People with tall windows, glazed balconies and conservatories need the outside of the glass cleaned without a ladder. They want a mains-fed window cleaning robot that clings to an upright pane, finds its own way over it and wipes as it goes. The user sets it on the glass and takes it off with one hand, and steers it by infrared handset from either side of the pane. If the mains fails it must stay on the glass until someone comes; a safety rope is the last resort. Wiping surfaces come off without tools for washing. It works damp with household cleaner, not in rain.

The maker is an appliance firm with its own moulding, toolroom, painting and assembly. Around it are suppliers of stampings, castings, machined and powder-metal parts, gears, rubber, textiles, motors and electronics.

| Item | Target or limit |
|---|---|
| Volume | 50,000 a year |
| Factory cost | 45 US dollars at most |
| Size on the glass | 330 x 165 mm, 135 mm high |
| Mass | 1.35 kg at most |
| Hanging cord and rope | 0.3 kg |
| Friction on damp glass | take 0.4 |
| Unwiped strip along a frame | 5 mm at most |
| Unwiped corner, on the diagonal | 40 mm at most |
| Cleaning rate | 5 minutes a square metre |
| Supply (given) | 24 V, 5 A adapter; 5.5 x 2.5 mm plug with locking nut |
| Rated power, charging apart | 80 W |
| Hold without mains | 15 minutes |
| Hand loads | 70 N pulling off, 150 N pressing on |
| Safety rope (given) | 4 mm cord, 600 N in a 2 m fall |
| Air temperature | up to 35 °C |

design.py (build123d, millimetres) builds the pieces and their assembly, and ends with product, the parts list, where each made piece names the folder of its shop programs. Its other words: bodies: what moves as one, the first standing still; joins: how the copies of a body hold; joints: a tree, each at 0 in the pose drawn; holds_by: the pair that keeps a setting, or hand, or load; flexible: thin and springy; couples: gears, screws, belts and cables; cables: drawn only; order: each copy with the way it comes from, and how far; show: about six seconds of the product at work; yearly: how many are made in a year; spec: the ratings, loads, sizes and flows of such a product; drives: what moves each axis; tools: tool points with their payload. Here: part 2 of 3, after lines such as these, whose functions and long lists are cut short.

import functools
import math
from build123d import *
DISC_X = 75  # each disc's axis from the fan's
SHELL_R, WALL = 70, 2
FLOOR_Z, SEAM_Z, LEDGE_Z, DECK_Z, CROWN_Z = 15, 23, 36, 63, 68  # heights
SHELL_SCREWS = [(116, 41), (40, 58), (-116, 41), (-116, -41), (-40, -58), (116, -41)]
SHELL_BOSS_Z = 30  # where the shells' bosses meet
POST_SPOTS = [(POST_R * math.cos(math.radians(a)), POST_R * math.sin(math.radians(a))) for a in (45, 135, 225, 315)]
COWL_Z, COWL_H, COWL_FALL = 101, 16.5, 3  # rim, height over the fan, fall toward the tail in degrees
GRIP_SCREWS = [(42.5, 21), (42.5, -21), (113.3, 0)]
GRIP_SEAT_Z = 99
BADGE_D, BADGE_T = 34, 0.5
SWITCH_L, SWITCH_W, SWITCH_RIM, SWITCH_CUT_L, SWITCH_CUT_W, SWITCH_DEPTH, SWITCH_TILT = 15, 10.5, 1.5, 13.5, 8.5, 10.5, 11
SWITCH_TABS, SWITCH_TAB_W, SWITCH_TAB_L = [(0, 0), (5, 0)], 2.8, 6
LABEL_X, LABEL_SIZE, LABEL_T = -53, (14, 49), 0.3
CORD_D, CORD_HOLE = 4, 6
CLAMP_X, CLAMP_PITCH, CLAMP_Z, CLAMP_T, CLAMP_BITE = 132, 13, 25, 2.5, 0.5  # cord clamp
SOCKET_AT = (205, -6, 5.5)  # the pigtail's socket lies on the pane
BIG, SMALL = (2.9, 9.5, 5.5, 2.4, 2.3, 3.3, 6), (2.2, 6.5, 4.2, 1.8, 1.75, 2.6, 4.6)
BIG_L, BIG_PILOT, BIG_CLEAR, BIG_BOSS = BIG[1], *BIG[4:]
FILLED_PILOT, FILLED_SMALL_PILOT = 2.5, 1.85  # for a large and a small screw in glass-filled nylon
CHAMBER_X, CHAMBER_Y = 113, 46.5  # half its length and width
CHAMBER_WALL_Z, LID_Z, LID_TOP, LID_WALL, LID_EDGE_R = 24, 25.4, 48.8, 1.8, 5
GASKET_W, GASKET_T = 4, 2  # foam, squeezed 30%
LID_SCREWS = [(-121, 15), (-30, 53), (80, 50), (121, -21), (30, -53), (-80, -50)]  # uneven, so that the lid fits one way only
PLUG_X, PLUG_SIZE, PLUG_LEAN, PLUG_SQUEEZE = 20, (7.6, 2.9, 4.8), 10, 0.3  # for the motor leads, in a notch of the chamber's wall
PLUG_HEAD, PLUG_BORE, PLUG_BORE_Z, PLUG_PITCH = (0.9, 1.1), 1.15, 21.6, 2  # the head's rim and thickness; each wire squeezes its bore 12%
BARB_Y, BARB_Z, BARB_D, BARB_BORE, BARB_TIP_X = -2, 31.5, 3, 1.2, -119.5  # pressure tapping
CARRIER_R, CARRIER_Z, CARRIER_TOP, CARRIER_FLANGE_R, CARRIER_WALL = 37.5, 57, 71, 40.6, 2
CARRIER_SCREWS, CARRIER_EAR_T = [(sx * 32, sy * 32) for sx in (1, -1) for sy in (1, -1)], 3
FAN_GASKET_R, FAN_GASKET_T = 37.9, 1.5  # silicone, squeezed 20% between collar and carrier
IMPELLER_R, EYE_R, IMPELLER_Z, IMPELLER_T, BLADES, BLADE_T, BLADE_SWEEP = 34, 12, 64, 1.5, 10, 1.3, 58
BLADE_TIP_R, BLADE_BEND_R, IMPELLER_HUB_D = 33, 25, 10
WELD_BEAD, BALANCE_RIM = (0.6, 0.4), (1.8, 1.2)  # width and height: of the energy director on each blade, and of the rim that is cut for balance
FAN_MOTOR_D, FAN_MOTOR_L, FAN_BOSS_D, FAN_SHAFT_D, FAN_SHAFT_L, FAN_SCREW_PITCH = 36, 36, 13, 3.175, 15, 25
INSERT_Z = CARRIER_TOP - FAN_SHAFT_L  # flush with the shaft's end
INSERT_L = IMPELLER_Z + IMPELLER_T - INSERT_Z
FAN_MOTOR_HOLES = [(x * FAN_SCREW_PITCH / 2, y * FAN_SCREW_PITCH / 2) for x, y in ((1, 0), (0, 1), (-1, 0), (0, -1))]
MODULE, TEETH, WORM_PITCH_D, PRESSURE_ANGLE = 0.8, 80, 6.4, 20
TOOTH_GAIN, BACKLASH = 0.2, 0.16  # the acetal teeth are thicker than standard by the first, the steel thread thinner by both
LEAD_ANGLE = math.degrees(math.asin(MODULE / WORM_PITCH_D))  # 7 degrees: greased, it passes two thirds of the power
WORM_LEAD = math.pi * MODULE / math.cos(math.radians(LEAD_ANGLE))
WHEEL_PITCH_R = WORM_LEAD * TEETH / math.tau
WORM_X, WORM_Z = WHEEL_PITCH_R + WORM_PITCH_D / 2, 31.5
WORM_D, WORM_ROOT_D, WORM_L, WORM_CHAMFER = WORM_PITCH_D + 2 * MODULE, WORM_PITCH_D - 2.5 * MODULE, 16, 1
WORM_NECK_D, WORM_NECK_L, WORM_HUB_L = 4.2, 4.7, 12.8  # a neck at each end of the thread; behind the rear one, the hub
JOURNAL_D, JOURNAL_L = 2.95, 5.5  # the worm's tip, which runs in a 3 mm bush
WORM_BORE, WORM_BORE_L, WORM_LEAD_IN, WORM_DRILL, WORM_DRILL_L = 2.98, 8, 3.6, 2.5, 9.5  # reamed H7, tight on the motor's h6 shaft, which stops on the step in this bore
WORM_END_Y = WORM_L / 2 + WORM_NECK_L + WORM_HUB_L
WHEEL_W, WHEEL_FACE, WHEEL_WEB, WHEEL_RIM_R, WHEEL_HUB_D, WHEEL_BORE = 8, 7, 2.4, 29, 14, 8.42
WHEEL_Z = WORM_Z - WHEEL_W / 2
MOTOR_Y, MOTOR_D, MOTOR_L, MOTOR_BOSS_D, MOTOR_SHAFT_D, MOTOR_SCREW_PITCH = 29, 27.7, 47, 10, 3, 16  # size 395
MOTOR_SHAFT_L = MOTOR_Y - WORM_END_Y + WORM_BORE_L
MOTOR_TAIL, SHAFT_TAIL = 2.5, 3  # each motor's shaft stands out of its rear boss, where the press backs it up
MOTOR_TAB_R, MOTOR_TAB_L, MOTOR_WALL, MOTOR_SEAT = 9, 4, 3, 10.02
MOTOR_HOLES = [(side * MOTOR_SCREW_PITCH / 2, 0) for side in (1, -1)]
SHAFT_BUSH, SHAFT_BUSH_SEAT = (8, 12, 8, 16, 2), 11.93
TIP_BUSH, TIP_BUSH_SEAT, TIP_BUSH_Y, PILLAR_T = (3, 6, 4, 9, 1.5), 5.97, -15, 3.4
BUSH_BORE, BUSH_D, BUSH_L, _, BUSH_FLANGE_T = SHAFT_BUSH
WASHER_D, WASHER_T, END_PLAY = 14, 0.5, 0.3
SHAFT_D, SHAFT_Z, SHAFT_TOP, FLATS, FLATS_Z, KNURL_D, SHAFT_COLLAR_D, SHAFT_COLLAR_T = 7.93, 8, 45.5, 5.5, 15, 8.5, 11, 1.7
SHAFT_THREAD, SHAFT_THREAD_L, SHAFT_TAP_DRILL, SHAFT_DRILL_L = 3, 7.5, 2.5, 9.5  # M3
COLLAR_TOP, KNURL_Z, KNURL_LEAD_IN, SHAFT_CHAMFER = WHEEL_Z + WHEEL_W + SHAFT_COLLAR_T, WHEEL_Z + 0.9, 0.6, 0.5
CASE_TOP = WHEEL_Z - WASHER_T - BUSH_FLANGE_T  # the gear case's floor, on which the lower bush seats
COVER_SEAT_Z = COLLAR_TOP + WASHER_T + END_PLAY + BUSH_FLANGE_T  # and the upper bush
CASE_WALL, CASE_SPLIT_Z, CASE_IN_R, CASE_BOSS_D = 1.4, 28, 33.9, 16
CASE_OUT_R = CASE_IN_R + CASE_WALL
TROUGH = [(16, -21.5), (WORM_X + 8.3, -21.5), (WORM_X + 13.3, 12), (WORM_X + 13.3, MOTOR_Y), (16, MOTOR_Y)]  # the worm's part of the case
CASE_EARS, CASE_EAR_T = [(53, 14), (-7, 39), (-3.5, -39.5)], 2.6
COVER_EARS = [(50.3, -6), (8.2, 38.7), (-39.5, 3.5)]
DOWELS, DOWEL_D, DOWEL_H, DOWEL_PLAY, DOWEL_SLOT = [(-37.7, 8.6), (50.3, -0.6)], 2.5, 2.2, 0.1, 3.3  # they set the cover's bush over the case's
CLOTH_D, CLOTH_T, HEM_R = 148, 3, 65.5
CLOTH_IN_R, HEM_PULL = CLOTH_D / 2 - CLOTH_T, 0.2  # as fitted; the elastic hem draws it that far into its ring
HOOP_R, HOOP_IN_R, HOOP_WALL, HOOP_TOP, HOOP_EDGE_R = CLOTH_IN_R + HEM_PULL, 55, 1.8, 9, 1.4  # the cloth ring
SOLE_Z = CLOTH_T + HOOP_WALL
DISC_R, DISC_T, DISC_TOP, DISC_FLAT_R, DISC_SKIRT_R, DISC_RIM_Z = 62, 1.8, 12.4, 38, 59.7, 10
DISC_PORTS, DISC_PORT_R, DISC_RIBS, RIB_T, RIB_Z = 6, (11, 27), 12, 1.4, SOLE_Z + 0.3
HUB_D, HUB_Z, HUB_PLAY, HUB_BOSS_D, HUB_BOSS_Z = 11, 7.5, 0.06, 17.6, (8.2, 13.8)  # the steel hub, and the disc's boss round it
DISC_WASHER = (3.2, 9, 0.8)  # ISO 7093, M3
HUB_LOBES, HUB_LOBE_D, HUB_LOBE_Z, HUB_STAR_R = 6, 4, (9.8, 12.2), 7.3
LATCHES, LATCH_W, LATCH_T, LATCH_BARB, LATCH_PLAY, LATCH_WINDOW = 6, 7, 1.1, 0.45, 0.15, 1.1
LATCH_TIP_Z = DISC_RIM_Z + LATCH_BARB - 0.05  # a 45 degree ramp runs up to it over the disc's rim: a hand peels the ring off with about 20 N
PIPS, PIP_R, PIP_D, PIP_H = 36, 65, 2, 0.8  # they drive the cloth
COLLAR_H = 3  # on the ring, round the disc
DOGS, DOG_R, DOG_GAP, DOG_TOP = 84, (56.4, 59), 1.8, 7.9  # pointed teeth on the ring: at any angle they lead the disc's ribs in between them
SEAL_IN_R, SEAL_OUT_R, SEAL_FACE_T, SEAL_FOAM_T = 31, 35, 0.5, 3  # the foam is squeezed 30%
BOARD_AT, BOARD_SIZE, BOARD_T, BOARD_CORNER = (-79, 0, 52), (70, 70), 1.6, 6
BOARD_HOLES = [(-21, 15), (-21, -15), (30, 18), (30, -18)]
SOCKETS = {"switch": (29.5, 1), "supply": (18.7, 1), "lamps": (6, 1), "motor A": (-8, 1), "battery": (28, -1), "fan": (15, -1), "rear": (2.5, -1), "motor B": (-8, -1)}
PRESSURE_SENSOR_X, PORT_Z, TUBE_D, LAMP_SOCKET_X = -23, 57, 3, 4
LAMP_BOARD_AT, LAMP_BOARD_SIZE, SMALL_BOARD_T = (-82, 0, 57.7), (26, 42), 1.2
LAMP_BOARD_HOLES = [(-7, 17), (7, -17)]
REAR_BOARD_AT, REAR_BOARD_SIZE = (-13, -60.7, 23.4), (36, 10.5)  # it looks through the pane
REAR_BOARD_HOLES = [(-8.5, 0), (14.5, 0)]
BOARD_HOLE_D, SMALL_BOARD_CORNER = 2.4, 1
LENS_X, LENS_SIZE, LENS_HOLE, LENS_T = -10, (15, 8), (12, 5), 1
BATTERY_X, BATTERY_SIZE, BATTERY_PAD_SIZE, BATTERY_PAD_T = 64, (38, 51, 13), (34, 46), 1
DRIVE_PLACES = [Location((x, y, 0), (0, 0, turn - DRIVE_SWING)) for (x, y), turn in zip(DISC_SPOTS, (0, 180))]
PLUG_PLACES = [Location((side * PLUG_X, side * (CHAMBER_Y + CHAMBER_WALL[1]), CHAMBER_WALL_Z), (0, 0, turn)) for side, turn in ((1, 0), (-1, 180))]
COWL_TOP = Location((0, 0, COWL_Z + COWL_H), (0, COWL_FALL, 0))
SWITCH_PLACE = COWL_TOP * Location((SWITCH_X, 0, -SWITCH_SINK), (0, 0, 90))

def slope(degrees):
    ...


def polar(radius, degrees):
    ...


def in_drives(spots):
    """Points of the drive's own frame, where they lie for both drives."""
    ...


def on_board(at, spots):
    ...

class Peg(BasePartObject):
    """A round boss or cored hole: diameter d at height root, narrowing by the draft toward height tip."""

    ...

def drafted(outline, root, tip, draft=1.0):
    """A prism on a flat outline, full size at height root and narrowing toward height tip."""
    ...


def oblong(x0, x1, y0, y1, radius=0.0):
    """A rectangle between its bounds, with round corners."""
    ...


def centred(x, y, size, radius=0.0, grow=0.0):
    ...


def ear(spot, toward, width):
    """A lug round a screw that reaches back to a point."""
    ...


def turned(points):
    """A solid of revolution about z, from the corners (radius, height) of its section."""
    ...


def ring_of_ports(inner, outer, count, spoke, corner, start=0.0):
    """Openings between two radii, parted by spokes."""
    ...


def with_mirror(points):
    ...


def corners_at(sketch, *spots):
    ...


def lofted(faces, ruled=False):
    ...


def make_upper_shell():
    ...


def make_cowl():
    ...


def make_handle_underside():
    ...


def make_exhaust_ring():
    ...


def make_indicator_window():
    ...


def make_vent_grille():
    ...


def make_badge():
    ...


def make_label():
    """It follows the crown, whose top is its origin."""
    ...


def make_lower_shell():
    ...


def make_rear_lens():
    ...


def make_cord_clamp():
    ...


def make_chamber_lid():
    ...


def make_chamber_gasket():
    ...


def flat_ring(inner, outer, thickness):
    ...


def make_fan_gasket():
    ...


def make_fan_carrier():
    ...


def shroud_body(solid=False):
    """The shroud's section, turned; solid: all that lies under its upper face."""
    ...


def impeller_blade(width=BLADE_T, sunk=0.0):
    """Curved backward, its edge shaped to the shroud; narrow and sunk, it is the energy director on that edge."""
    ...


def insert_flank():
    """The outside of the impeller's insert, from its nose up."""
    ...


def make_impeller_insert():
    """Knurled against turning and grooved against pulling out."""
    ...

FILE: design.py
def make_impeller():
    """Its origin is its nose."""
    disc_z, hub, (rim_w, rim_h) = IMPELLER_Z - INSERT_Z, IMPELLER_HUB_D / 2, BALANCE_RIM
    with BuildPart() as impeller:
        with BuildSketch(Plane.XZ) as section:
            rim = [(IMPELLER_R, INSERT_L), (IMPELLER_R - 0.1, INSERT_L + rim_h), (IMPELLER_R - rim_w + 0.1, INSERT_L + rim_h), (IMPELLER_R - rim_w, INSERT_L)]
            Polygon((hub - 0.9, 0), (hub - 0.2, 1), (hub, disc_z), (IMPELLER_R, disc_z), *rim, *reversed(insert_flank()), align=None)
            fillet(corners_at(section, (hub, disc_z)), 1.5)
        revolve()
        blade = impeller_blade().fuse(impeller_blade(*WELD_BEAD)).moved(Pos(0, 0, -INSERT_Z))
        with PolarLocations(0, BLADES):
            add(blade)
    return impeller.part


def make_impeller_shroud():
    return shroud_body()


def plug_section(grow=0.0):
    """The wire plug's wedge, in the XZ plane; its top is z = 0."""
    half, depth = PLUG_SIZE[0] / 2 + grow, PLUG_SIZE[2] + grow
    with BuildSketch(Plane.XZ) as wedge:
        Polygon(*with_mirror([(half - depth * slope(PLUG_LEAN), -depth), (half, 0)]), align=None)
        fillet(wedge.vertices().group_by(Axis.Y)[0], 1.2 + grow)
    return wedge.sketch


def make_wire_plug():
    """It is threaded on a motor's two leads before their housing is, and laid in its notch from above; the lid's gasket closes over it."""
    with BuildPart() as plug:
        extrude(plug_section(), PLUG_SIZE[1], dir=(0, -1, 0))
        extrude(plug_section(PLUG_HEAD[0]), PLUG_HEAD[1], dir=(0, 1, 0))
        with BuildSketch(Plane.XZ):
            with Locations((0, PLUG_BORE_Z - CHAMBER_WALL_Z)):
                with GridLocations(PLUG_PITCH, 1, 2, 1):
                    Circle(PLUG_BORE / 2)
        extrude(amount=PLUG_SIZE[1], both=True, mode=Mode.SUBTRACT)
    return plug.part


def make_battery_pad():
    with BuildPart() as pad:
        with BuildSketch():
            RectangleRounded(*BATTERY_PAD_SIZE, 2)
        extrude(amount=BATTERY_PAD_T)
    return pad.part


# ---------------------------------------------------------------- disc drive


def trough_outline(inset=0.0):
    with BuildSketch() as trough:
        Polygon(*TROUGH, align=None)
        if inset:
            offset(amount=-inset)
    return trough.face()


def case_body(inset, root, tip, draft=1.0):
    """The gear case's outline, the wheel's round and the worm's trough, as a drafted prism."""
    with BuildPart() as body:
        Peg(2 * (CASE_OUT_R - inset), root, tip, draft)
        add(drafted(trough_outline(inset), root, tip, draft))
    return body.part


def case_ear(x, y, width=BIG_BOSS + 0.8):
    return ear((x, y), (x - 6, y) if x > WORM_X else (0.85 * x, 0.85 * y), width)


def motor_axis(y):
    return Plane((WORM_X, y, WORM_Z), x_dir=(1, 0, 0), z_dir=(0, 1, 0))


def case_side_holes(stock=0.0, beyond=0.0):
    """Seats for the motor's boss and the tip bush, in line, and the motor's two screw holes."""
    wall, pillar_end = MOTOR_Y - MOTOR_WALL - 0.5, TIP_BUSH_Y - PILLAR_T - 0.4
    holes = [Solid.make_cylinder((MOTOR_SEAT - stock) / 2, MOTOR_WALL + 0.5 + beyond, motor_axis(wall)),
             Solid.make_cylinder((TIP_BUSH_SEAT - stock) / 2, wall - pillar_end, motor_axis(pillar_end))]
    return holes + [Solid.make_cylinder(1.4, MOTOR_WALL + 0.5 + beyond, motor_axis(wall)).moved(Pos(x, 0, 0)) for x, _ in MOTOR_HOLES]


def make_gear_case(stock=0.0):
    """stock: what the mould leaves on the diameter of the seats."""
    bottom, wall_top, seat_z = CASE_TOP - CASE_WALL, COVER_SEAT_Z - 0.6, CASE_TOP - BUSH_L + BUSH_FLANGE_T
    with BuildPart() as case:
        add(case_body(0, CASE_SPLIT_Z, bottom))
        with BuildSketch(Plane.XY.offset(CASE_SPLIT_Z)):
            add([case_ear(x, y) for x, y in CASE_EARS + COVER_EARS] + [case_ear(x, y, DOWEL_D + 3) for x, y in DOWELS])
        extrude(amount=-CASE_EAR_T)
        add(case_body(CASE_WALL, CASE_SPLIT_Z, CASE_TOP), mode=Mode.SUBTRACT)
        # The motor's wall, square on its outer face, and the pillar of the tip bush
        with BuildSketch(Plane.YZ.offset(WORM_X), mode=Mode.PRIVATE) as side:
            Polygon((MOTOR_Y - MOTOR_WALL - 0.08, bottom), (MOTOR_Y, bottom), (MOTOR_Y, wall_top), (MOTOR_Y - MOTOR_WALL + 0.08, wall_top), align=None)
        add(extrude(side.sketch, 14, both=True, mode=Mode.PRIVATE) & drafted(centred(WORM_X, MOTOR_Y, (25, 10)), bottom, wall_top, 3))
        add(drafted(oblong(WORM_X - 5.4, WORM_X + 5.4, TIP_BUSH_Y - PILLAR_T, TIP_BUSH_Y + 0.08, 0.8), CASE_TOP, WORM_Z + 5.2, 0.6))
        add(case_side_holes(stock), mode=Mode.SUBTRACT)
        Peg(CASE_BOSS_D, bottom, seat_z)
        Peg(SHAFT_BUSH_SEAT - stock, CASE_TOP, seat_z, 0, mode=Mode.SUBTRACT)
        Peg(BUSH_D + 1, CASE_TOP, CASE_TOP - 0.7, 45, mode=Mode.SUBTRACT)
        with Locations(*CASE_EARS):
            Peg(BIG_CLEAR, CASE_SPLIT_Z, CASE_SPLIT_Z - CASE_EAR_T, 0, mode=Mode.SUBTRACT)
        with Locations(*COVER_EARS):
            Peg(BIG_BOSS, CASE_SPLIT_Z - CASE_EAR_T, CASE_SPLIT_Z + CASE_EAR_T - BIG_L)
            Peg(FILLED_PILOT, CASE_SPLIT_Z, CASE_SPLIT_Z + CASE_EAR_T - BIG_L, 0, mode=Mode.SUBTRACT)
        with Locations(*DOWELS):
            Peg(DOWEL_D, CASE_SPLIT_Z, CASE_SPLIT_Z + DOWEL_H - 0.5, 0)
            Peg(DOWEL_D, CASE_SPLIT_Z + DOWEL_H - 0.5, CASE_SPLIT_Z + DOWEL_H, 35)
    return case.part


def cover_notch():
    """Where the gear cover passes the motor's wall."""
    return drafted(centred(WORM_X, MOTOR_Y, (24.9, 2 * MOTOR_WALL + 1)), CASE_SPLIT_Z, COVER_SEAT_Z - 0.4, 3)


def make_gear_cover(stock=0.0):
    """stock: what the mould leaves on the diameter of the bush seat."""
    top, seat_z = COVER_SEAT_Z + CASE_WALL, COVER_SEAT_Z + BUSH_L - BUSH_FLANGE_T - 0.4
    with BuildPart() as cover:
        add(case_body(0, CASE_SPLIT_Z, top))
        with BuildSketch(Plane.XY.offset(CASE_SPLIT_Z)):
            add([case_ear(x, y) for x, y in COVER_EARS] + [case_ear(x, y, DOWEL_D + 3) for x, y in DOWELS])
            with Locations(*COVER_EARS):
                Circle(BIG_CLEAR / 2, mode=Mode.SUBTRACT)
            with Locations(DOWELS[0]):  # a hole for one dowel, and a slot toward it for the other
                Circle((DOWEL_D + DOWEL_PLAY) / 2, mode=Mode.SUBTRACT)
            with Locations(DOWELS[1]):
                SlotOverall(DOWEL_SLOT, DOWEL_D + DOWEL_PLAY, mode=Mode.SUBTRACT)
        extrude(amount=CASE_EAR_T)
        add(case_body(CASE_WALL, CASE_SPLIT_Z, COVER_SEAT_Z), mode=Mode.SUBTRACT)
        add(cover_notch(), mode=Mode.SUBTRACT)
        Peg(CASE_BOSS_D, top, seat_z)
        with PolarLocations(0, 6, 30):
            add(drafted(oblong(CASE_BOSS_D / 2 - 1, CASE_IN_R, -0.6, 0.6), top, top + 3, 1))
        Peg(SHAFT_BUSH_SEAT - stock, COVER_SEAT_Z, seat_z, 0, mode=Mode.SUBTRACT)
        Peg(BUSH_D + 1, COVER_SEAT_Z, COVER_SEAT_Z + 0.7, 45, mode=Mode.SUBTRACT)
    return cover.part


def worm_groove(radius):
    """Half the width of the worm's groove at a radius."""
    return WORM_LEAD / 4 + (TOOTH_GAIN + BACKLASH) / 2 + (radius - WORM_PITCH_D / 2) * slope(PRESSURE_ANGLE)


def make_worm():
    """Single start, right-handed. Its origin is the thread's middle, where a groove faces +x; the journal points along +z."""
    root, crest, neck, journal, out = WORM_ROOT_D / 2, WORM_D / 2, WORM_NECK_D / 2, JOURNAL_D / 2, WORM_D / 2 + 0.1
    end, shoulder, edge, rear = WORM_L / 2, WORM_L / 2 + WORM_NECK_L, WORM_CHAMFER, -WORM_END_Y
    with BuildPart(mode=Mode.PRIVATE) as turn:
        with BuildLine() as helix:
            Helix(WORM_LEAD, WORM_LEAD, WORM_PITCH_D / 2)
        with BuildSketch(Plane.XZ):
            Polygon((root, -worm_groove(root)), (out, -worm_groove(out)), (out, worm_groove(out)), (root, worm_groove(root)), align=None)
        sweep(path=helix.line, is_frenet=True)
    with BuildPart() as worm:
        with BuildSketch(Plane.XZ.rotated((0, 0, 100))):
            outside = [(crest, rear), (crest, -shoulder), (neck, -shoulder), (neck, -end), (crest - edge, -end), (crest, edge - end), (crest, end - edge), (crest - edge, end), (neck, end),
                       (neck, shoulder), (journal, shoulder), (journal, shoulder + JOURNAL_L - 0.4), (journal - 0.4, shoulder + JOURNAL_L), (0, shoulder + JOURNAL_L)]
            bore = [(0, rear + WORM_DRILL_L + 0.3 * WORM_DRILL), (WORM_DRILL / 2, rear + WORM_DRILL_L), (WORM_DRILL / 2, rear + WORM_BORE_L), (WORM_BORE / 2, rear + WORM_BORE_L),
                    (WORM_BORE / 2, rear + (WORM_LEAD_IN - WORM_BORE) / 2), (WORM_LEAD_IN / 2, rear)]
            Polygon(*outside, *bore, align=None)
        revolve()
        for k in range(-4, 4):
            add(turn.part.moved(Pos(0, 0, k * WORM_LEAD)), mode=Mode.SUBTRACT)
    return worm.part


def wheel_blank():
    with BuildPart() as blank:
        with BuildSketch(Plane.XZ):
            bore, hub, rim, tip, web = WHEEL_BORE / 2, WHEEL_HUB_D / 2, WHEEL_RIM_R, WHEEL_PITCH_R + MODULE, WHEEL_WEB / 2
            lower = [(bore, -WHEEL_W / 2 + 0.4), (bore + 0.4, -WHEEL_W / 2), (hub - 0.1, -WHEEL_W / 2), (hub, -web), (rim, -web), (rim + 0.1, -WHEEL_FACE / 2), (tip - 0.05, -WHEEL_FACE / 2)]
            Polygon(*lower, (tip, 0), *[(r, -z) for r, z in reversed(lower)], align=None)
        revolve()
    return blank.part


def make_worm_wheel():
    """Involute teeth on the worm's lead angle; its origin is its middle, where a gap faces +x."""
    pressure = math.atan(slope(PRESSURE_ANGLE) / math.cos(math.radians(LEAD_ANGLE)))
    involute = lambda angle: math.tan(angle) - angle
    base, root, out = WHEEL_PITCH_R * math.cos(pressure), WHEEL_PITCH_R - 1.25 * MODULE, WHEEL_PITCH_R + 1.3 * MODULE
    half_gap = lambda r: math.degrees(math.pi / 2 / TEETH - TOOTH_GAIN / 2 / WHEEL_PITCH_R - involute(pressure) + involute(math.acos(base / r)))
    twist = math.degrees((WHEEL_W / 2 + 0.5) * slope(LEAD_ANGLE) / WHEEL_PITCH_R)
    with BuildSketch() as gap:
        with BuildLine():
            flanks = [ThreePointArc(*[polar(r, side * half_gap(r)) for r in (root, WHEEL_PITCH_R, out)]) for side in (1, -1)]
            Line(flanks[0] @ 0, flanks[1] @ 0)
            Line(flanks[0] @ 1, flanks[1] @ 1)
        make_face()
    cutter = lofted([gap.face().moved(Location((0, 0, side * (WHEEL_W / 2 + 0.5)), (0, 0, side * twist))) for side in (-1, 1)], True)
    with BuildPart() as wheel:
        add(wheel_blank().moved(Rot(0, 0, 180 / TEETH)))
        with PolarLocations(0, TEETH):
            add(cutter, mode=Mode.SUBTRACT)
    return wheel.part


def make_output_shaft():
    r, seat, collar, collar_z = SHAFT_D / 2, KNURL_D / 2, SHAFT_COLLAR_D / 2, WHEEL_Z + WHEEL_W
    point, edge = SHAFT_Z + SHAFT_DRILL_L, SHAFT_CHAMFER
    with BuildPart() as shaft:
        with BuildSketch(Plane.XZ):
            Polygon((SHAFT_THREAD / 2, SHAFT_Z + 0.3), (SHAFT_THREAD / 2 + 0.3, SHAFT_Z), (r - edge, SHAFT_Z), (r, SHAFT_Z + edge), (r, KNURL_Z - KNURL_LEAD_IN), (seat, KNURL_Z), (seat, collar_z), (collar, collar_z),
                    (collar, COLLAR_TOP), (r, COLLAR_TOP), (r, SHAFT_TOP - edge), (r - edge, SHAFT_TOP), (0, SHAFT_TOP),
                    (0, point + 0.3 * SHAFT_TAP_DRILL), (SHAFT_TAP_DRILL / 2, point), (SHAFT_TAP_DRILL / 2, SHAFT_Z + SHAFT_THREAD_L), (SHAFT_THREAD / 2, SHAFT_Z + SHAFT_THREAD_L), align=None)
        revolve()
        with BuildSketch(Plane.XY.offset(SHAFT_Z)):  # two flats drive the disc
            with GridLocations(1, FLATS + 4, 1, 2):
                Rectangle(10, 4)
        extrude(amount=FLATS_Z - SHAFT_Z, mode=Mode.SUBTRACT)
    return shaft.part


# ---------------------------------------------------------------- discs


def hub_star():
    with BuildSketch() as star:
        Circle(HUB_D / 2 + 0.3)
        with PolarLocations(HUB_STAR_R - HUB_LOBE_D / 2, HUB_LOBES):
            Circle(HUB_LOBE_D / 2)
    return star.sketch


def hub_body():
    """The outside of the disc's hub."""
    with BuildPart() as hub:
        Peg(HUB_D, HUB_Z, FLATS_Z, 0)
        add(drafted(hub_star(), *HUB_LOBE_Z, 0))
    return hub.part


def hub_bore():
    with BuildSketch() as bore:
        Circle((SHAFT_D + HUB_PLAY) / 2)
        Rectangle(HUB_D, FLATS + HUB_PLAY, mode=Mode.INTERSECT)
    return bore.sketch


def make_disc_hub():
    """It takes the shaft's flats, and the screw clamps it to their shoulder, steel on steel; its lobes drive the disc."""
    with BuildPart() as hub:
        add(hub_body())
        add(drafted(hub_bore(), HUB_Z, FLATS_Z, 0), mode=Mode.SUBTRACT)
    return hub.part


def disc_rib(start, start_z):
    """It stiffens the dish and keeps the cloth off the ports; its sharp lower edge finds a gap between the ring's teeth."""
    top, rim, skirt = DISC_TOP - DISC_T / 2, DISC_RIM_Z - DISC_T / 2, (DISC_SKIRT_R + DISC_R) / 2
    with BuildPart() as rib:
        with BuildSketch(Plane.YZ.offset(start)):
            Polygon((0, RIB_Z), (RIB_T / 2 - 0.08, RIB_Z + RIB_T / 2), (RIB_T / 2, DISC_TOP), (-RIB_T / 2, DISC_TOP), (0.08 - RIB_T / 2, RIB_Z + RIB_T / 2), align=None)
        extrude(amount=DISC_R - start)
        with BuildSketch(Plane.XZ):
            Polygon((start, start_z), (DISC_FLAT_R, RIB_Z - 0.5), (skirt, RIB_Z - 0.5), (skirt, rim), (DISC_SKIRT_R, rim), (DISC_FLAT_R, top), (start, top), align=None)
        extrude(amount=RIB_T, both=True, mode=Mode.INTERSECT)
    return rib.part


def make_disc():
    under, boss, (low, high) = DISC_TOP - DISC_T, HUB_BOSS_D / 2, HUB_BOSS_Z
    long_rib, short_rib = disc_rib(boss - 0.5, low + 0.5), disc_rib(DISC_PORT_R[1] + 1, under + 0.5)
    with BuildPart() as disc:
        with BuildSketch(Plane.XZ):
            Polygon((0, low), (boss - 0.1, low), (boss, under), (DISC_FLAT_R, under), (DISC_SKIRT_R - 0.1, DISC_RIM_Z - DISC_T), (DISC_SKIRT_R, SOLE_Z), (DISC_R - 0.4, SOLE_Z), (DISC_R, SOLE_Z + 0.4),
                    (DISC_R - 0.07, DISC_RIM_Z), (DISC_SKIRT_R, DISC_RIM_Z), (DISC_FLAT_R, DISC_TOP), (boss, DISC_TOP), (boss - 0.1, high), (0, high), align=None)
        revolve()
        with BuildSketch(Plane.XY.offset(under)):
            add(ring_of_ports(*DISC_PORT_R, DISC_PORTS, 6, 2))
        extrude(amount=DISC_T, mode=Mode.SUBTRACT)
        with PolarLocations(0, DISC_RIBS // 2):
            add(long_rib)
        with PolarLocations(0, DISC_RIBS // 2, 360 / DISC_RIBS):
            add(short_rib)
        add(hub_body(), mode=Mode.SUBTRACT)
    return disc.part


def ring_dog():
    """One of the ring's teeth: upright flanks drive, and a right-angled ridge leads in."""
    half = math.pi * sum(DOG_R) / 2 / DOGS - DOG_GAP / 2
    with BuildPart() as dog:
        with BuildSketch(Plane.YZ.offset(DOG_R[0])):
            Polygon((half, SOLE_Z), (half - 0.05, DOG_TOP - half), (0, DOG_TOP), (0.05 - half, DOG_TOP - half), (-half, SOLE_Z), align=None)
        extrude(amount=DOG_R[1] - DOG_R[0])
        add(drafted(oblong(*DOG_R, -DOG_GAP - half, DOG_GAP + half), SOLE_Z, DOG_TOP + 1, 1), mode=Mode.INTERSECT)
    return dog.part


def latch_window(top):
    """Under each barb, for the mould's pin."""
    face = DISC_R + LATCH_PLAY
    return drafted(oblong(face - LATCH_WINDOW, face + 0.45, -LATCH_W / 2 - 0.6, LATCH_W / 2 + 0.6), CLOTH_T, top, 3)


def make_cloth_ring():
    face, tip, top = DISC_R + LATCH_PLAY, DISC_R - LATCH_BARB, LATCH_TIP_Z + 1.7
    ramp_foot = LATCH_TIP_Z - (face - tip)
    with BuildPart() as latch:
        with BuildSketch(Plane.XZ):
            Polygon((face, SOLE_Z), (face + LATCH_T + 0.5, SOLE_Z), (face + LATCH_T, top), (face + 0.2, top), (tip, LATCH_TIP_Z + 0.2), (tip, LATCH_TIP_Z), (face, ramp_foot), align=None)
        extrude(amount=LATCH_W / 2, both=True)
        add(drafted(oblong(0, HOOP_R, -LATCH_W / 2, LATCH_W / 2), SOLE_Z, top, 0.6), mode=Mode.INTERSECT)
    with BuildPart() as collar:  # centres the disc
        crest = SOLE_Z + COLLAR_H
        add(turned([(face, SOLE_Z), (face + 1.5, SOLE_Z), (face + 1.45, crest), (face + 0.6, crest), (face + 0.04, crest - 0.9)]))
        with PolarLocations(face, LATCHES):
            Box(6, LATCH_W + 3, 20, mode=Mode.SUBTRACT)
    dog = ring_dog()
    with BuildPart() as ring:
        with BuildSketch(Plane.XZ) as section:
            Polygon((HOOP_IN_R, CLOTH_T), (HOOP_R, CLOTH_T), (HOOP_R, SOLE_Z), (HOOP_R - 0.08, HOOP_TOP), (HOOP_R - HOOP_WALL, HOOP_TOP), (HOOP_R - HOOP_WALL - 0.08, SOLE_Z), (HOOP_IN_R, SOLE_Z), align=None)
            fillet(corners_at(section, (HOOP_R, CLOTH_T), (HOOP_R - 0.08, HOOP_TOP)), HOOP_EDGE_R)
        revolve()
        add(collar.part)
        with PolarLocations(0, DOGS, 180 / DOGS):
            add(dog)
        with PolarLocations(0, LATCHES):
            add(latch.part)
            add(latch_window(ramp_foot), mode=Mode.SUBTRACT)
        with PolarLocations(PIP_R, PIPS, 180 / PIPS):
            Peg(PIP_D, CLOTH_T, CLOTH_T - PIP_H, 30)
    return ring.part


def make_cloth():
    """Microfibre, with an elastic hem drawn over the ring."""
    rim, top = CLOTH_D / 2, HOOP_TOP + CLOTH_T
    with BuildPart() as cloth:
        with BuildSketch(Plane.XZ) as section:
            Polygon((0, 0), (rim, 0), (rim, top), (HEM_R, top), (HEM_R, HOOP_TOP), (CLOTH_IN_R, HOOP_TOP), (CLOTH_IN_R, CLOTH_T), (0, CLOTH_T), align=None)
            fillet(corners_at(section, (rim, 0), (rim, top)), CLOTH_T + HOOP_EDGE_R)
            fillet(corners_at(section, (CLOTH_IN_R, CLOTH_T), (CLOTH_IN_R, HOOP_TOP)), HOOP_EDGE_R)
            fillet(corners_at(section, (HEM_R, HOOP_TOP)), CLOTH_T - 0.2)
        revolve()
    return cloth.part


def make_seal_foam():
    return flat_ring(SEAL_IN_R, SEAL_OUT_R, SEAL_FOAM_T)


def make_seal_face():
    return flat_ring(SEAL_IN_R, SEAL_OUT_R, SEAL_FACE_T)


# ---------------------------------------------------------------- boards


def board_outline(size, corner):
    """Its corners, cut off on the -x side."""
    x, y = size[0] / 2, size[1] / 2
    return [(x, -y), (x, y), (corner - x, y), (-x, y - corner), (-x, corner - y), (corner - x, -y)]


def bare_board(size, corner, holes, thickness):
    with BuildPart() as board:
        with BuildSketch():
            Polygon(*board_outline(size, corner), align=None)
            with Locations(*holes):
                Circle(BOARD_HOLE_D / 2, mode=Mode.SUBTRACT)
        extrude(amount=thickness)
    return board.part


def make_main_board():
    return bare_board(BOARD_SIZE, BOARD_CORNER, BOARD_HOLES, BOARD_T)


def make_lamp_board():
    return bare_board(LAMP_BOARD_SIZE, SMALL_BOARD_CORNER, LAMP_BOARD_HOLES, SMALL_BOARD_T)


def make_rear_board():
    return bare_board(REAR_BOARD_SIZE, SMALL_BOARD_CORNER, REAR_BOARD_HOLES, SMALL_BOARD_T)


# ---------------------------------------------------------------- bought parts


def pan_screw(d, length, head, height, point):
    with BuildPart() as screw:
        add(turned([(0, -length), (d / 2 - point * 0.5, -length), (d / 2, point - length), (d / 2, 0), (head / 2, 0), (head / 2, 0.5 * height), (0.32 * head, height), (0, height)]))
        with BuildSketch(Plane.XY.offset(height)):
            Rectangle(0.5 * head, 0.12 * head)
            Rectangle(0.12 * head, 0.5 * head)
        extrude(amount=-0.55 * height, mode=Mode.SUBTRACT)
    return screw.part


def make_large_screw():
    return pan_screw(*BIG[:4], 0.8 * BIG[0])


def make_small_screw():
    return pan_screw(*SMALL[:4], 0.8 * SMALL[0])


def make_motor_screw():
    return pan_screw(2.5, 6, 5, 2.1, 0.3)


def make_fan_motor_screw():
    return pan_screw(3, 6, 5.6, 2.4, 0.35)


def make_disc_screw():
    return pan_screw(SHAFT_THREAD, 8, 5.6, 2.4, 0.35)


def make_disc_washer():
    return flat_ring(DISC_WASHER[0] / 2, DISC_WASHER[1] / 2, DISC_WASHER[2])


def make_thrust_washer():
    return flat_ring(BUSH_BORE / 2, WASHER_D / 2, WASHER_T)


def flanged_bush(bore, outside, length, flange, flange_t):
    """The flange's seating face is z = 0."""
    bore, body, rim, end, edge = bore / 2, outside / 2, flange / 2, flange_t - length, 0.3
    with BuildPart() as bush:
        add(turned([(bore + edge, end), (body - edge, end), (body, end + edge), (body, 0), (rim, 0), (rim, flange_t - edge), (rim - edge, flange_t),
                    (bore + edge, flange_t), (bore, flange_t - edge), (bore, end + edge)]))
    return bush.part


def make_shaft_bush():
    return flanged_bush(*SHAFT_BUSH)


def make_tip_bush():
    return flanged_bush(*TIP_BUSH)


def motor_can(d, length, cap, boss, shaft, holes, thread, depth):
    """A motor's fixed part: its face on z = 0, its body below."""
    with BuildPart() as motor:
        Peg(d, 0, cap - length, 0)
        fillet(motor.edges().group_by(Axis.Z)[-1], 0.9)
        Peg(d - 1, cap - length, -length, 0)
        Peg(boss, 0, 2, 0)
        Peg(10, -length, -length - MOTOR_TAIL, 0)
        Peg(shaft + 0.04, 2, -length - MOTOR_TAIL, 0, mode=Mode.SUBTRACT)
        with Locations(*holes):
            Peg(thread, 0, -depth, 0, mode=Mode.SUBTRACT)
    return motor.part


def motor_shaft(d, inside, outside):
    with BuildPart() as shaft:
        Peg(d, -inside - SHAFT_TAIL, outside, 0)
        chamfer(shaft.edges().group_by(Axis.Z)[-1], 0.2)
    return shaft.part


def make_drive_motor():
    with BuildPart() as motor:
        add(motor_can(MOTOR_D, MOTOR_L, 5.5, MOTOR_BOSS_D, MOTOR_SHAFT_D, MOTOR_HOLES, 2.5, 6))
        with Locations((0, MOTOR_TAB_R, -MOTOR_L - MOTOR_TAB_L / 2), (0, -MOTOR_TAB_R, -MOTOR_L - MOTOR_TAB_L / 2)):
            Box(2.8, 0.4, MOTOR_TAB_L)
    return motor.part


def make_drive_motor_shaft():
    return motor_shaft(MOTOR_SHAFT_D, MOTOR_L, MOTOR_SHAFT_L)


def make_fan_motor():
    return motor_can(FAN_MOTOR_D, FAN_MOTOR_L, 8, FAN_BOSS_D, FAN_SHAFT_D, FAN_MOTOR_HOLES, 3, 6)


def make_fan_motor_shaft():
    return motor_shaft(FAN_SHAFT_D, FAN_MOTOR_L, FAN_SHAFT_L)


def make_battery():
    with BuildPart() as pack:
        Box(*BATTERY_SIZE, align=(Align.CENTER, Align.CENTER, Align.MIN))
        fillet(pack.edges().filter_by(Axis.X), 2.5)
    return pack.part


def make_cord_grommet():
    """The panel's outer face is z = 0."""
    flange = 1.5
    with BuildPart() as ring:
        with Locations((0, 0, flange / 2), (0, 0, -WALL - flange / 2)):
            Cylinder(CORD_HOLE / 2 + flange, flange)
        fillet(ring.edges().filter_by(GeomType.CIRCLE), 0.4 * flange)
        Peg(CORD_HOLE, 0, -WALL, 0)
        Peg(CORD_D, flange, -WALL - flange, 0, mode=Mode.SUBTRACT)
    return ring.part


def make_power_socket():
    """Moulded onto the pigtail, along +x: a 5.5 x 2.5 barrel socket whose M9 collar takes the plug's locking nut."""
    radius = SOCKET_AT[2]
    with BuildPart() as socket:
        with BuildSketch():
            Polygon((0, 0), (33, 0), (33, 1.25), (24.5, 1.25), (24.5, 2.85), (34, 2.85), (34, 4.5), (28, 4.5), (28, radius), (12, radius), (9, 3.6), (0, 2.8), align=None)
        revolve(axis=Axis.X)
    return socket.part


def make_switch_housing():
    with BuildPart() as housing:
        with Locations((0, 0, SWITCH_RIM / 2)):
            Box(SWITCH_L, SWITCH_W, SWITCH_RIM)
        fillet(housing.edges().filter_by(Axis.Z), 1)
        chamfer(housing.faces().sort_by(Axis.Z)[-1].edges(), 0.5)
        with Locations((0, 0, -SWITCH_DEPTH / 2)):
            Box(SWITCH_CUT_L - 0.3, SWITCH_CUT_W - 0.3, SWITCH_DEPTH)
        with BuildSketch(Plane.XZ):  # snap wedges
            end = SWITCH_CUT_L / 2 - 0.2
            Polygon((end, -0.8), (end + 0.75, -2.4), (end, -SWITCH_DEPTH * 0.65), align=None)
            mirror(about=Plane.YZ)
        extrude(amount=SWITCH_CUT_W * 0.22, both=True)
        with Locations((0, 0, -4)):  # well for the rocker
            Box(SWITCH_CUT_L - 2.3, SWITCH_CUT_W - 1.7, SWITCH_L, align=(Align.CENTER, Align.CENTER, Align.MIN), mode=Mode.SUBTRACT)
        with Locations(Location((0, 0, SWITCH_RIM / 2), (90, 0, 0))):
            Cylinder(0.65, SWITCH_CUT_W - 0.8, mode=Mode.SUBTRACT)
        with Locations(*[(x, y, -SWITCH_DEPTH - SWITCH_TAB_L / 2) for x, y in SWITCH_TABS]):
            Box(0.8, SWITCH_TAB_W, SWITCH_TAB_L)
    return housing.part


def make_switch_rocker():
    r, top = SWITCH_CUT_L / 2 - 1.3, SWITCH_RIM / 2 + 0.3
    with BuildPart() as level:
        with BuildSketch(Plane.XZ):
            Circle(r)
            Polygon((0, top), (-r, top + r * slope(SWITCH_TILT)), (-r, -2), (r, -2), (r, top + r * slope(SWITCH_TILT)), align=None, mode=Mode.INTERSECT)
        extrude(amount=SWITCH_CUT_W / 2 - 1, both=True)
        Cylinder(0.6, SWITCH_CUT_W - 0.9, rotation=(90, 0, 0))
    with BuildPart() as rocker:
        with Locations(Location((0, 0, SWITCH_RIM / 2), (0, -SWITCH_TILT, 0))):
            add(level.part)
    return rocker.part


# ---------------------------------------------------------------- assembly


def down(x, y, z):
    """A screw driven downward, whose head bears at this point."""
    return Location((x, y, z))


def up(x, y, z):
    return Location((x, y, z), (180, 0, 0))


def along_worm(y, x=0.0):
    """On the motor's line, pointing away from the motor."""
    return Location((WORM_X + x, y, WORM_Z), (90, 0, 0))


def each_drive(*places):
    return [drive * place for drive in DRIVE_PLACES for place in places]


MOTOR_PLACE = along_worm(MOTOR_Y)
FAN_MOTOR_PLACE = up(0, 0, CARRIER_TOP)
REAR_BOARD_PLACE = up(*REAR_BOARD_AT)

if __name__ == "__main__":
    home = Location((0, 0, 0))
    large_screw, small_screw, motor_screw, fan_motor_screw, disc_screw = make_large_screw(), make_small_screw(), make_motor_screw(), make_fan_motor_screw(), make_disc_screw()
    gear_case, gear_cover, worm, worm_wheel, output_shaft = make_gear_case(), make_gear_cover(), make_worm(), make_worm_wheel(), make_output_shaft()
    drive_motor, drive_motor_shaft, shaft_bush, tip_bush, thrust_washer = make_drive_motor(), make_drive_motor_shaft(), make_shaft_bush(), make_tip_bush(), make_thrust_washer()
    disc, cloth_ring, cloth, seal_foam, seal_face = make_disc(), make_cloth_ring(), make_cloth(), make_seal_foam(), make_seal_face()
    disc_hub, disc_washer, wire_plug = make_disc_hub(), make_disc_washer(), make_wire_plug()
    assembly = Compound(children=[
        home * make_lower_shell(),  # Lower shell-1
        home * make_upper_shell(),  # Upper shell-1
        home * make_exhaust_ring(),  # Exhaust ring-1
        home * make_cowl(),  # Cowl-1
        home * make_handle_underside(),  # Handle underside-1
        home * make_indicator_window(),  # Indicator window-1
        home * make_vent_grille(),  # Vent grille-1
        COWL_TOP * Location((0, 0, -BADGE_T)) * make_badge(),  # Badge-1
        Location((LABEL_X, 0, CROWN_Z)) * make_label(),  # Label-1
        SWITCH_PLACE * make_switch_housing(),  # Power switch-1
        SWITCH_PLACE * make_switch_rocker(),  # Power switch rocker-1
        home * make_chamber_lid(),  # Chamber lid-1
        Location((0, 0, LID_Z - GASKET_T)) * make_chamber_gasket(),  # Chamber gasket-1
        home * make_fan_carrier(),  # Fan carrier-1
        Location((0, 0, CARRIER_Z - FAN_GASKET_T)) * make_fan_gasket(),  # Fan gasket-1
        FAN_MOTOR_PLACE * make_fan_motor(),  # Fan motor-1
        FAN_MOTOR_PLACE * make_fan_motor_shaft(),  # Fan motor shaft-1
        Location((0, 0, INSERT_Z)) * make_impeller_insert(),  # Impeller insert-1
        Location((0, 0, INSERT_Z)) * make_impeller(),  # Impeller-1
        home * make_impeller_shroud(),  # Impeller shroud-1
        *[place * gear_case for place in DRIVE_PLACES],  # Gear case
        *[place * gear_cover for place in DRIVE_PLACES],  # Gear cover
        *[place * drive_motor for place in each_drive(MOTOR_PLACE)],  # Drive motor
        *[place * drive_motor_shaft for place in each_drive(MOTOR_PLACE)],  # Drive motor shaft
        *[place * worm for place in each_drive(along_worm(0))],  # Worm
        *[place * worm_wheel for place in each_drive(down(0, 0, WORM_Z))],  # Worm wheel
        *[place * output_shaft for place in DRIVE_PLACES],  # Output shaft
        *[place * shaft_bush for place in each_drive(down(0, 0, CASE_TOP), up(0, 0, COVER_SEAT_Z))],  # Shaft bush
        *[place * thrust_washer for place in each_drive(down(0, 0, WHEEL_Z - WASHER_T), down(0, 0, COLLAR_TOP))],  # Thrust washer
        *[place * tip_bush for place in each_drive(Location((WORM_X, TIP_BUSH_Y, WORM_Z), (-90, 0, 0)))],  # Tip bush
        *[place * disc_hub for place in DRIVE_PLACES],  # Disc hub
        *[place * disc for place in DRIVE_PLACES],  # Disc
        *[place * cloth_ring for place in DRIVE_PLACES],  # Cloth ring
        *[place * cloth for place in DRIVE_PLACES],  # Cloth
        *[place * seal_foam for place in each_drive(down(0, 0, DISC_TOP + SEAL_FACE_T))],  # Seal foam
        *[place * seal_face for place in each_drive(down(0, 0, DISC_TOP))],  # Seal face ring
        Location(BOARD_AT) * make_main_board(),  # Main board-1
        Location(LAMP_BOARD_AT) * make_lamp_board(),  # Lamp board-1
        REAR_BOARD_PLACE * make_rear_board(),  # Rear board-1
        Location((LENS_X, REAR_BOARD_AT[1], FLOOR_Z)) * make_rear_lens(),  # Rear window-1
        Location((BATTERY_X, 0, LID_TOP)) * make_battery_pad(),  # Battery pad-1
        Location((BATTERY_X, 0, LID_TOP + BATTERY_PAD_T)) * make_battery(),  # Battery-1
        Location((CLAMP_X, 0, CLAMP_Z)) * make_cord_clamp(),  # Cord clamp-1
        Location((DISC_X + SHELL_R - 0.15, 0, SEAM_Z), (0, 90, 0)) * make_cord_grommet(),  # Cord grommet-1
        Location(SOCKET_AT) * make_power_socket(),  # Power socket-1
        *[place * wire_plug for place in PLUG_PLACES],  # Wire plug
        *[up(x, y, SHELL_BOSS_Z - WALL) * large_screw for x, y in SHELL_SCREWS],  # Shell screw
        *[up(x, y, COWL_Z - WALL) * large_screw for x, y in POST_SPOTS],  # Cowl screw
        *[up(x, y, GRIP_SEAT_Z) * small_screw for x, y in GRIP_SCREWS],  # Handle screw
        *[down(x, y, LID_Z + LID_WALL) * large_screw for x, y in LID_SCREWS],  # Lid screw
        *[down(x, y, CARRIER_Z + CARRIER_EAR_T) * large_screw for x, y in CARRIER_SCREWS],  # Carrier screw
        *[down(x, y, CASE_SPLIT_Z) * large_screw for x, y in in_drives(CASE_EARS)],  # Drive screw
        *[down(x, y, CASE_SPLIT_Z + CASE_EAR_T) * large_screw for x, y in in_drives(COVER_EARS)],  # Cover screw
        *[down(CLAMP_X, side * CLAMP_PITCH / 2, CLAMP_Z + CLAMP_T) * large_screw for side in (1, -1)],  # Clamp screw
        *[down(x, y, BOARD_AT[2] + BOARD_T) * small_screw for x, y in on_board(BOARD_AT, BOARD_HOLES)],  # Main board screw
        *[up(x, y, LAMP_BOARD_AT[2]) * small_screw for x, y in on_board(LAMP_BOARD_AT, LAMP_BOARD_HOLES)],  # Lamp board screw
        *[down(x, y, REAR_BOARD_AT[2]) * small_screw for x, y in on_board(REAR_BOARD_AT, REAR_BOARD_HOLES)],  # Rear board screw
        *[place * motor_screw for place in each_drive(*[along_worm(MOTOR_Y - MOTOR_WALL, x) for x, _ in MOTOR_HOLES])],  # Motor screw
        *[up(x, y, CARRIER_TOP - CARRIER_WALL) * fan_motor_screw for x, y in FAN_MOTOR_HOLES],  # Fan motor screw
        *[place * disc_washer for place in each_drive(up(0, 0, HUB_Z))],  # Disc washer
        *[place * disc_screw for place in each_drive(up(0, 0, HUB_Z - DISC_WASHER[2]))],  # Disc screw with locking patch
    ])


# ---------------------------------------------------------------- product


def made(folder, material, finish, **more):
    return {"folder": folder, "material": material, "finish": finish, **more}


def tapped(holes, d, pitch, depth):
    return [{"male": False, "d": d, "pitch": pitch, "from": [x, y, 0], "to": [x, y, -depth]} for x, y in holes]


def copies(name, last, first=1):
    return [f"{name}-{k}" for k in range(first, last + 1)]


def in_drive(k, *point):
    return [round(v, 3) for v in (DRIVE_PLACES[k - 1] * Pos(*point)).position]


def motor_way(k, sign=1):
    """From drive k's worm toward its motor."""
    return [round(sign * (b - a), 3) for a, b in zip(in_drive(k, 0, 0, 0), in_drive(k, 0, 1, 0))]


def put(names, way=None, travel=30, **more):
    return {"put": [names] if isinstance(names, str) else names, **({"from": way, "travel": travel} if way else {}), **more}


ABOVE, BELOW, COWL_NORMAL = [0, 0, 1], [0, 0, -1], [round(math.sin(math.radians(COWL_FALL)), 4), 0, round(math.cos(math.radians(COWL_FALL)), 4)]


def drive_steps(k):
    toward, away = motor_way(k), motor_way(k, -1)
    return [
        {"group": f"motor {k}", "steps": [put([f"Drive motor-{k}", f"Drive motor shaft-{k}"]), put(f"Worm-{k}", away, 25)]},
        {"group": f"output {k}", "steps": [put(f"Output shaft-{k}"), put(f"Worm wheel-{k}", BELOW)]},
        {"group": f"cover {k}", "steps": [put(f"Gear cover-{k}"), put(f"Shaft bush-{2 * k}", BELOW, 25)]},
        {"group": f"drive {k}", "steps": [
            put(f"Gear case-{k}"), put(f"Shaft bush-{2 * k - 1}", ABOVE), put(f"Tip bush-{k}", toward, 45), put(f"@motor {k}", toward, 45),
            put(copies("Motor screw", 2 * k, 2 * k - 1), away, 12), put(f"Thrust washer-{2 * k - 1}", ABOVE),
            put(f"@output {k}", ABOVE, 40, lead=round(math.tau * WHEEL_PITCH_R / slope(LEAD_ANGLE)), at=in_drive(k, 0, 0, WORM_Z)),
            # Worm and wheel get 2 g of PTFE-filled synthetic grease for acetal before the cover closes; it is not drawn
            put(f"Thrust washer-{2 * k}", ABOVE), put(f"@cover {k}", ABOVE), put(copies("Cover screw", 3 * k, 3 * k - 2), ABOVE)]},
        {"group": f"pad {k}", "steps": [put(f"Cloth ring-{k}"), put(f"Cloth-{k}", BELOW, 20)]},
        {"group": f"disc {k}", "steps": [put(f"Disc hub-{k}"), put(f"Disc-{k}", BELOW, 15)]},  # it is moulded round its hub, not slid on
    ]


def cable(d, finish, corners):
    """A run of straight lengths, bent at each corner to four diameters, or as near to that as their lengths allow."""
    corners = [Vector(corner) for corner in corners]
    ways = [(b - a).normalized() for a, b in zip(corners, corners[1:])]
    leans = [0, *(slope(a.get_angle(b) / 2) for a, b in zip(ways, ways[1:])), 0]
    room = [(b - a).length / (leans[k] + leans[k + 1]) for k, (a, b) in enumerate(zip(corners, corners[1:]))]
    points = [(corners[0], ways[0])]
    for k, (before, after) in enumerate(zip(ways, ways[1:]), 1):
        radius = min(room[k - 1], room[k], 4 * d)
        middle = corners[k] + (after - before).normalized() * radius * (math.hypot(1, leans[k]) - 1)
        points += [(corners[k] - before * radius * leans[k], before), (middle, (before + after).normalized()), (corners[k] + after * radius * leans[k], after)]
    points.append((corners[-1], ways[-1]))
    points = [point for point, last in zip(points, [None] + points) if last is None or (point[0] - last[0]).length > 0.2]
    return {"d": d, "finish": finish, "through": [["body", [round(v, 2) for v in at], [round(v, 3) for v in way]] for at, way in points]}


def leads(d, colours, *way):
    """Wires side by side: each corner comes with the step from one wire to the next."""
    colours = colours.split()
    return [cable(d, f"{colour} plastic", [Vector(at) + Vector(step) * (k - (len(colours) - 1) / 2) for at, step in way]) for k, colour in enumerate(colours)]


def into_socket(name, pitch, reach, apart, height=3):
    """The last two corners of leads that end in a socket of the main board, pin 1 first."""
    x, side = SOCKETS[name]
    return [((BOARD_AT[0] + x, side * y, BOARD_AT[2] + BOARD_T + height), (-side * pitch, step, 0)) for y, step in ((reach, apart), (BOARD_SIZE[1] / 2 - 2, 0))]


def motor_leads(k):
    """Soldered to the motor's tabs; through the plug in the chamber's wall, up outside the lid, and along it to the board."""
    side, tab_y, outside = 3 - 2 * k, MOTOR_Y + MOTOR_L + 2, CHAMBER_Y + 8
    x, tabs, abreast, stacked = side * PLUG_X, (0, 0, 2 * MOTOR_TAB_R), (PLUG_PITCH * side, 0, 0), (0, 0, 1.4 * side)
    return leads(1.3, "red black", (in_drive(k, WORM_X + 1, tab_y, WORM_Z), tabs), (in_drive(k, WORM_X + 9, tab_y, WORM_Z), tabs), ((x, side * 33, 24), Vector(abreast) + (0, 0, 4)),
                 ((x, side * 41, PLUG_BORE_Z), abreast), ((x, side * outside, PLUG_BORE_Z), abreast), ((x, side * outside, 35), Vector(abreast) + stacked), ((x - 12, side * 51, 44), stacked),
                 ((-54, side * 50.5, 46), stacked), ((-64, side * 44, 51.3), Vector(0, 1.1, 0) + Vector(stacked) * 0.7), ((-79, side * 44, 51.3), (0, 1.4, 0)), *into_socket(f"motor {SIDES[k]}", 2.5, 44.5, 1.4))


def over_the_carrier(side, pitch):
    """Down between the fan carrier and the tower's wall, and out under the deck."""
    return [((-13, side * 36.8, 76), (0.94 * side * pitch, 0.34 * pitch, 0)), ((-17, side * 35.8, 61.3), (0.7 * side * pitch, 0.8 * pitch, 0)), ((-31, side * 40.5, 60.3), (0, pitch, 0))]


def harness():
    sheath_end, lamp_socket = CLAMP_X - 6, Vector(LAMP_BOARD_AT) + (LAMP_SOCKET_X, LAMP_BOARD_SIZE[1] / 2 - 2, SMALL_BOARD_T + 1.5)
    rear_socket = Vector(REAR_BOARD_AT) + (2 - REAR_BOARD_SIZE[0] / 2, 0, -SMALL_BOARD_T - 1.5)
    tabs = [(SWITCH_PLACE * Pos(x, y, 1 - SWITCH_DEPTH - SWITCH_TAB_L)).position for x, y in SWITCH_TABS]
    battery_end, fan_cap = (BATTERY_X, -BATTERY_SIZE[1] / 2, 56), CARRIER_TOP + FAN_MOTOR_L - 4
    return [
        cable(CORD_D, "black rubber", [SOCKET_AT, (SOCKET_AT[0] - 14, *SOCKET_AT[1:]), (160, 0, SEAM_Z), (sheath_end, 0, SEAM_Z)]),
        *leads(1.8, "red black", ((sheath_end, 0, SEAM_Z), (0, 1.8, 0)), ((120.5, 0, SEAM_Z), (0, 1.8, 0)), ((120.5, 0, 37), (0, 1.8, -1.9)), ((117.5, 29, 37), (0, 0, -1.9)), ((101, 43.5, 37), (-0.8, -1.4, -1.2)),
               ((74, 46.5, 53), (0, -1.9, 0)), ((-40, 46.5, 53), (0, -1.9, 0)), *into_socket("supply", -5, 46.5, -1.9, 2.6)),
        *leads(1.5, "red black white", (battery_end, (-2, 0, 0)), ((BATTERY_X, -46.6, 56), (-2, 1.6, 0)), ((-35, -46.6, 54.5), (0, 1.6, 0)), *into_socket("battery", 2.5, 46, 1.6)),
        # The leads of switch and lamps have slack to lift the upper shell clear of its plugs.
        *leads(1.2, "red black", ((tabs[0] + tabs[1]) / 2, tabs[0] - tabs[1]), ((27.6, 2.5, 94), (0, -3, 0)), ((24, 2.5, 88), (0, -1.4, 0)), ((24, 0, 80), (0, -1, 1)), ((20, -18, 80), (0, 0, 1.3)),
               ((2, -27, 80), (0, 0, 1.3)), ((6, -36, 77), (0, 0, 1.3)), ((22, -22, 75), (0, 0, 1.3)), ((31, 0, 75), (0, 0, 1.3)), ((20, 20, 75.5), (0.7, 0.7, 0.9)), ((0, 27, 79), (0.5, 1.2, 0)),
               *over_the_carrier(1, 1.3), *into_socket("switch", 2, 42, 1.3, 2.4)),
        *leads(1.3, "red black blue yellow", ((-FAN_MOTOR_D / 2, 0, fan_cap), (0, -1.5, 0)), ((-25, 0, fan_cap), (0, -1.5, 0)), ((-25, 0, 84), (-1.4, -0.6, 0)), ((-20, -13, 78), (-1.3, -0.5, 0)), ((-8, -26, 78), (-1.4, 0, 0)),
               *over_the_carrier(-1, 1.4), ((-52, -42, 60.3), (0, 1.4, 0)), *into_socket("fan", 2.5, 44, 1.4)),
        *motor_leads(1), *motor_leads(2),
        *leads(0.8, "red black white orange blue green", (lamp_socket, (-1, 0, 0)), (Vector(lamp_socket.X, 42, lamp_socket.Z), (-1, 0, 0)), ((-78, 49, 55), (-1, 0, 0)), ((-80, 56.5, 40), (-1, 0, 0)),
               ((-80, 56.5, 21), (-1, 0, 0)), ((-73, 49.5, 21), (-1, 0, 0)), ((-73, 47.5, 55.1), (-1, 0, 0)), into_socket("lamps", 1, 0, 0, 1.5)[1]),
        *leads(0.8, "red black white blue", (rear_socket, (0, 1, 0)), (rear_socket + (-4.8, 0, 0), (0, 1, 0)), (rear_socket + (-4.8, 0, 8), (0, 1, 0)), ((-35, -55, 38), (0.3, 0.9, 0.6)), ((-42, -52, 39), (0, 0.4, 1)),
               ((-62, -51.5, 39), (0, 0, 1)), ((-72, -50, 44), (0.5, 0.9, 0)), *into_socket("rear", 1, 48, 0.5, 1.5)),
        cable(TUBE_D, "clear", [(BOARD_AT[0] + PRESSURE_SENSOR_X - 12.5, BARB_Y, PORT_Z), (-119.5, BARB_Y, PORT_Z), (-128.5, BARB_Y, 45), (-128.5, BARB_Y, BARB_Z), (BARB_TIP_X, BARB_Y, BARB_Z)]),
    ]


CARBON, GREEN, BLACK = "#454b4d paint", "#3fa52c plastic", "black plastic"
DRIVE_MOTOR = "brushed DC motor 395 with locating front ball bearing, suppressor, PTC thermal protector and leads, 24 V, 7400 rpm, stall 0.116 N m at 4 A, shaft 3 x 11.5"
FAN_MOTOR = "brushless DC motor 36 x 36 with speed-regulating driver, Hall sensors and two ball bearings, 2100 rpm/V, 12 to 24 V, 2.5 A at most, 55 W, 25000 rpm"
ROCKER = "rectangular rocker switch 15 x 10.5, cut-out 13.5 x 8.5, 1-pole, 3 A"
BRONZE = {"material": "sintered bronze SINT-A50, oil-soaked", "finish": "bronze, brass-coloured"}
SIDES = {1: "A", 2: "B"}
SWING, WIPE = 35, 280  # degrees at each step: of the body, and of the disc that wipes

product = {
    "name": "Two-disc window cleaning robot",
    "yearly": 50000,
    "pieces": {
        "Lower shell": made("lower_shell", "PC-ABS", BLACK),
        "Upper shell": made("upper_shell", "PC-ABS", CARBON),
        "Cowl": made("cowl", "PA6-GF30", CARBON),
        "Handle underside": made("handle_underside", "ABS", GREEN),
        "Exhaust ring": made("exhaust_ring", "PA6-GF30", GREEN),
        "Vent grille": made("vent_grille", "ABS", GREEN),
        "Indicator window": made("indicator_window", "PC", "#0c1016 plastic"),  # passes infrared and the lamps' light
        "Rear window": made("rear_window", "PC", "clear"),
        "Badge": made("badge", "PET", "#111114 plastic"),
        "Label": made("label", "PET", "#111114 plastic", flexible=True),
        "Chamber lid": made("chamber_lid", "PC-ABS", "light grey plastic"),
        "Chamber gasket": made("chamber_gasket", "foam", "black rubber"),
        "Fan carrier": made("fan_carrier", "PC-ABS", BLACK),
        "Fan gasket": made("fan_gasket", "silicone", "#b5442e plastic"),
        "Impeller": made("impeller", "PA6-GF30", "#d9d4c4 plastic"),
        "Impeller insert": made("impeller_insert", "brass C360", "brass"),
        "Impeller shroud": made("impeller_shroud", "PA6-GF30", "#d9d4c4 plastic"),
        "Gear case": made("gear_case", "PA6-GF30", BLACK),
        "Gear cover": made("gear_cover", "PA6-GF30", BLACK),
        "Worm": made("worm", "free-cutting steel 11SMnPb30", "steel"),
        "Worm wheel": made("worm_wheel", "acetal (POM)", "white plastic"),
        "Output shaft": made("output_shaft", "stainless steel 303", "stainless steel"),
        "Disc hub": made("disc_hub", "sintered stainless steel", "stainless steel"),
        "Disc": made("disc", "PC-ABS", BLACK),
        "Cloth ring": made("cloth_ring", "PP", GREEN),
        "Cloth": made("cloth", "fabric", "#d3d9d6 fabric"),
        "Seal foam": made("seal_foam", "foam", "black rubber"),  # open-cell microcellular polyurethane, 8 kPa as squeezed: 7 N on the ring
        "Seal face ring": made("seal_face", "PET", "white plastic"),
        "Wire plug": made("wire_plug", "TPE", BLACK),
        "Cord clamp": made("cord_clamp", "PA6-GF30", BLACK),
        "Battery pad": made("battery_pad", "foam", "black rubber"),
        "Main board": made("main_board", "FR4", "green"),
        "Lamp board": made("lamp_board", "FR4", "green"),
        "Rear board": made("rear_board", "FR4", "green"),
        "Drive motor": {"bought": DRIVE_MOTOR, "material": "steel", "finish": "zinc steel", "grams": 92, "threads": tapped(MOTOR_HOLES, 2.5, 0.45, 4)},
        "Drive motor shaft": {"bought": DRIVE_MOTOR, "material": "steel", "finish": "steel", "grams": 3.4},
        "Fan motor": {"bought": FAN_MOTOR, "material": "steel", "finish": "zinc steel", "grams": 122, "threads": tapped(FAN_MOTOR_HOLES, 3, 0.5, 5)},
        "Fan motor shaft": {"bought": FAN_MOTOR, "material": "steel", "finish": "steel", "grams": 3.4},
        "Battery": {"bought": "lithium polymer battery pack 4S, 14.8 V, 0.6 Ah, with balancing protection board and thermistor", "material": "lithium polymer", "finish": "blue plastic", "grams": 58},
        "Power switch": {"bought": ROCKER, "material": "pa66", "finish": "#2f3538 plastic", "grams": 1.4},
        "Power switch rocker": {"bought": ROCKER, "material": "pa66", "finish": "#2f3538 plastic", "grams": 0.5},
        "Power socket": {"bought": "DC barrel socket 5.5 x 2.5 with threaded collar, moulded on its lead, 24 V 5 A", "material": "PVC", "finish": BLACK, "grams": 6},
        "Shaft bush": {"bought": "flanged sintered bush 8 x 12 x 8, flange 16 x 2", **BRONZE, "grams": 4.48},
        "Tip bush": {"bought": "flanged sintered bush 3 x 6 x 4, flange 9 x 1.5", **BRONZE, "grams": 0.9},
        "Thrust washer": {"bought": "shim ring 8 x 14 x 0.5, steel, DIN 988", "material": "steel strip, cold rolled", "finish": "steel", "grams": 0.41},
        "Cord grommet": {"bought": "rubber grommet for a 6 mm hole, 6 x 4, 2 mm panel", "material": "rubber", "finish": "black rubber", "flexible": True, "grams": 0.25},
        **{f"{name} screw": {"bought": "TAPPING 2.9x9.5"} for name in ("Shell", "Cowl", "Lid", "Carrier", "Drive", "Cover", "Clamp")},
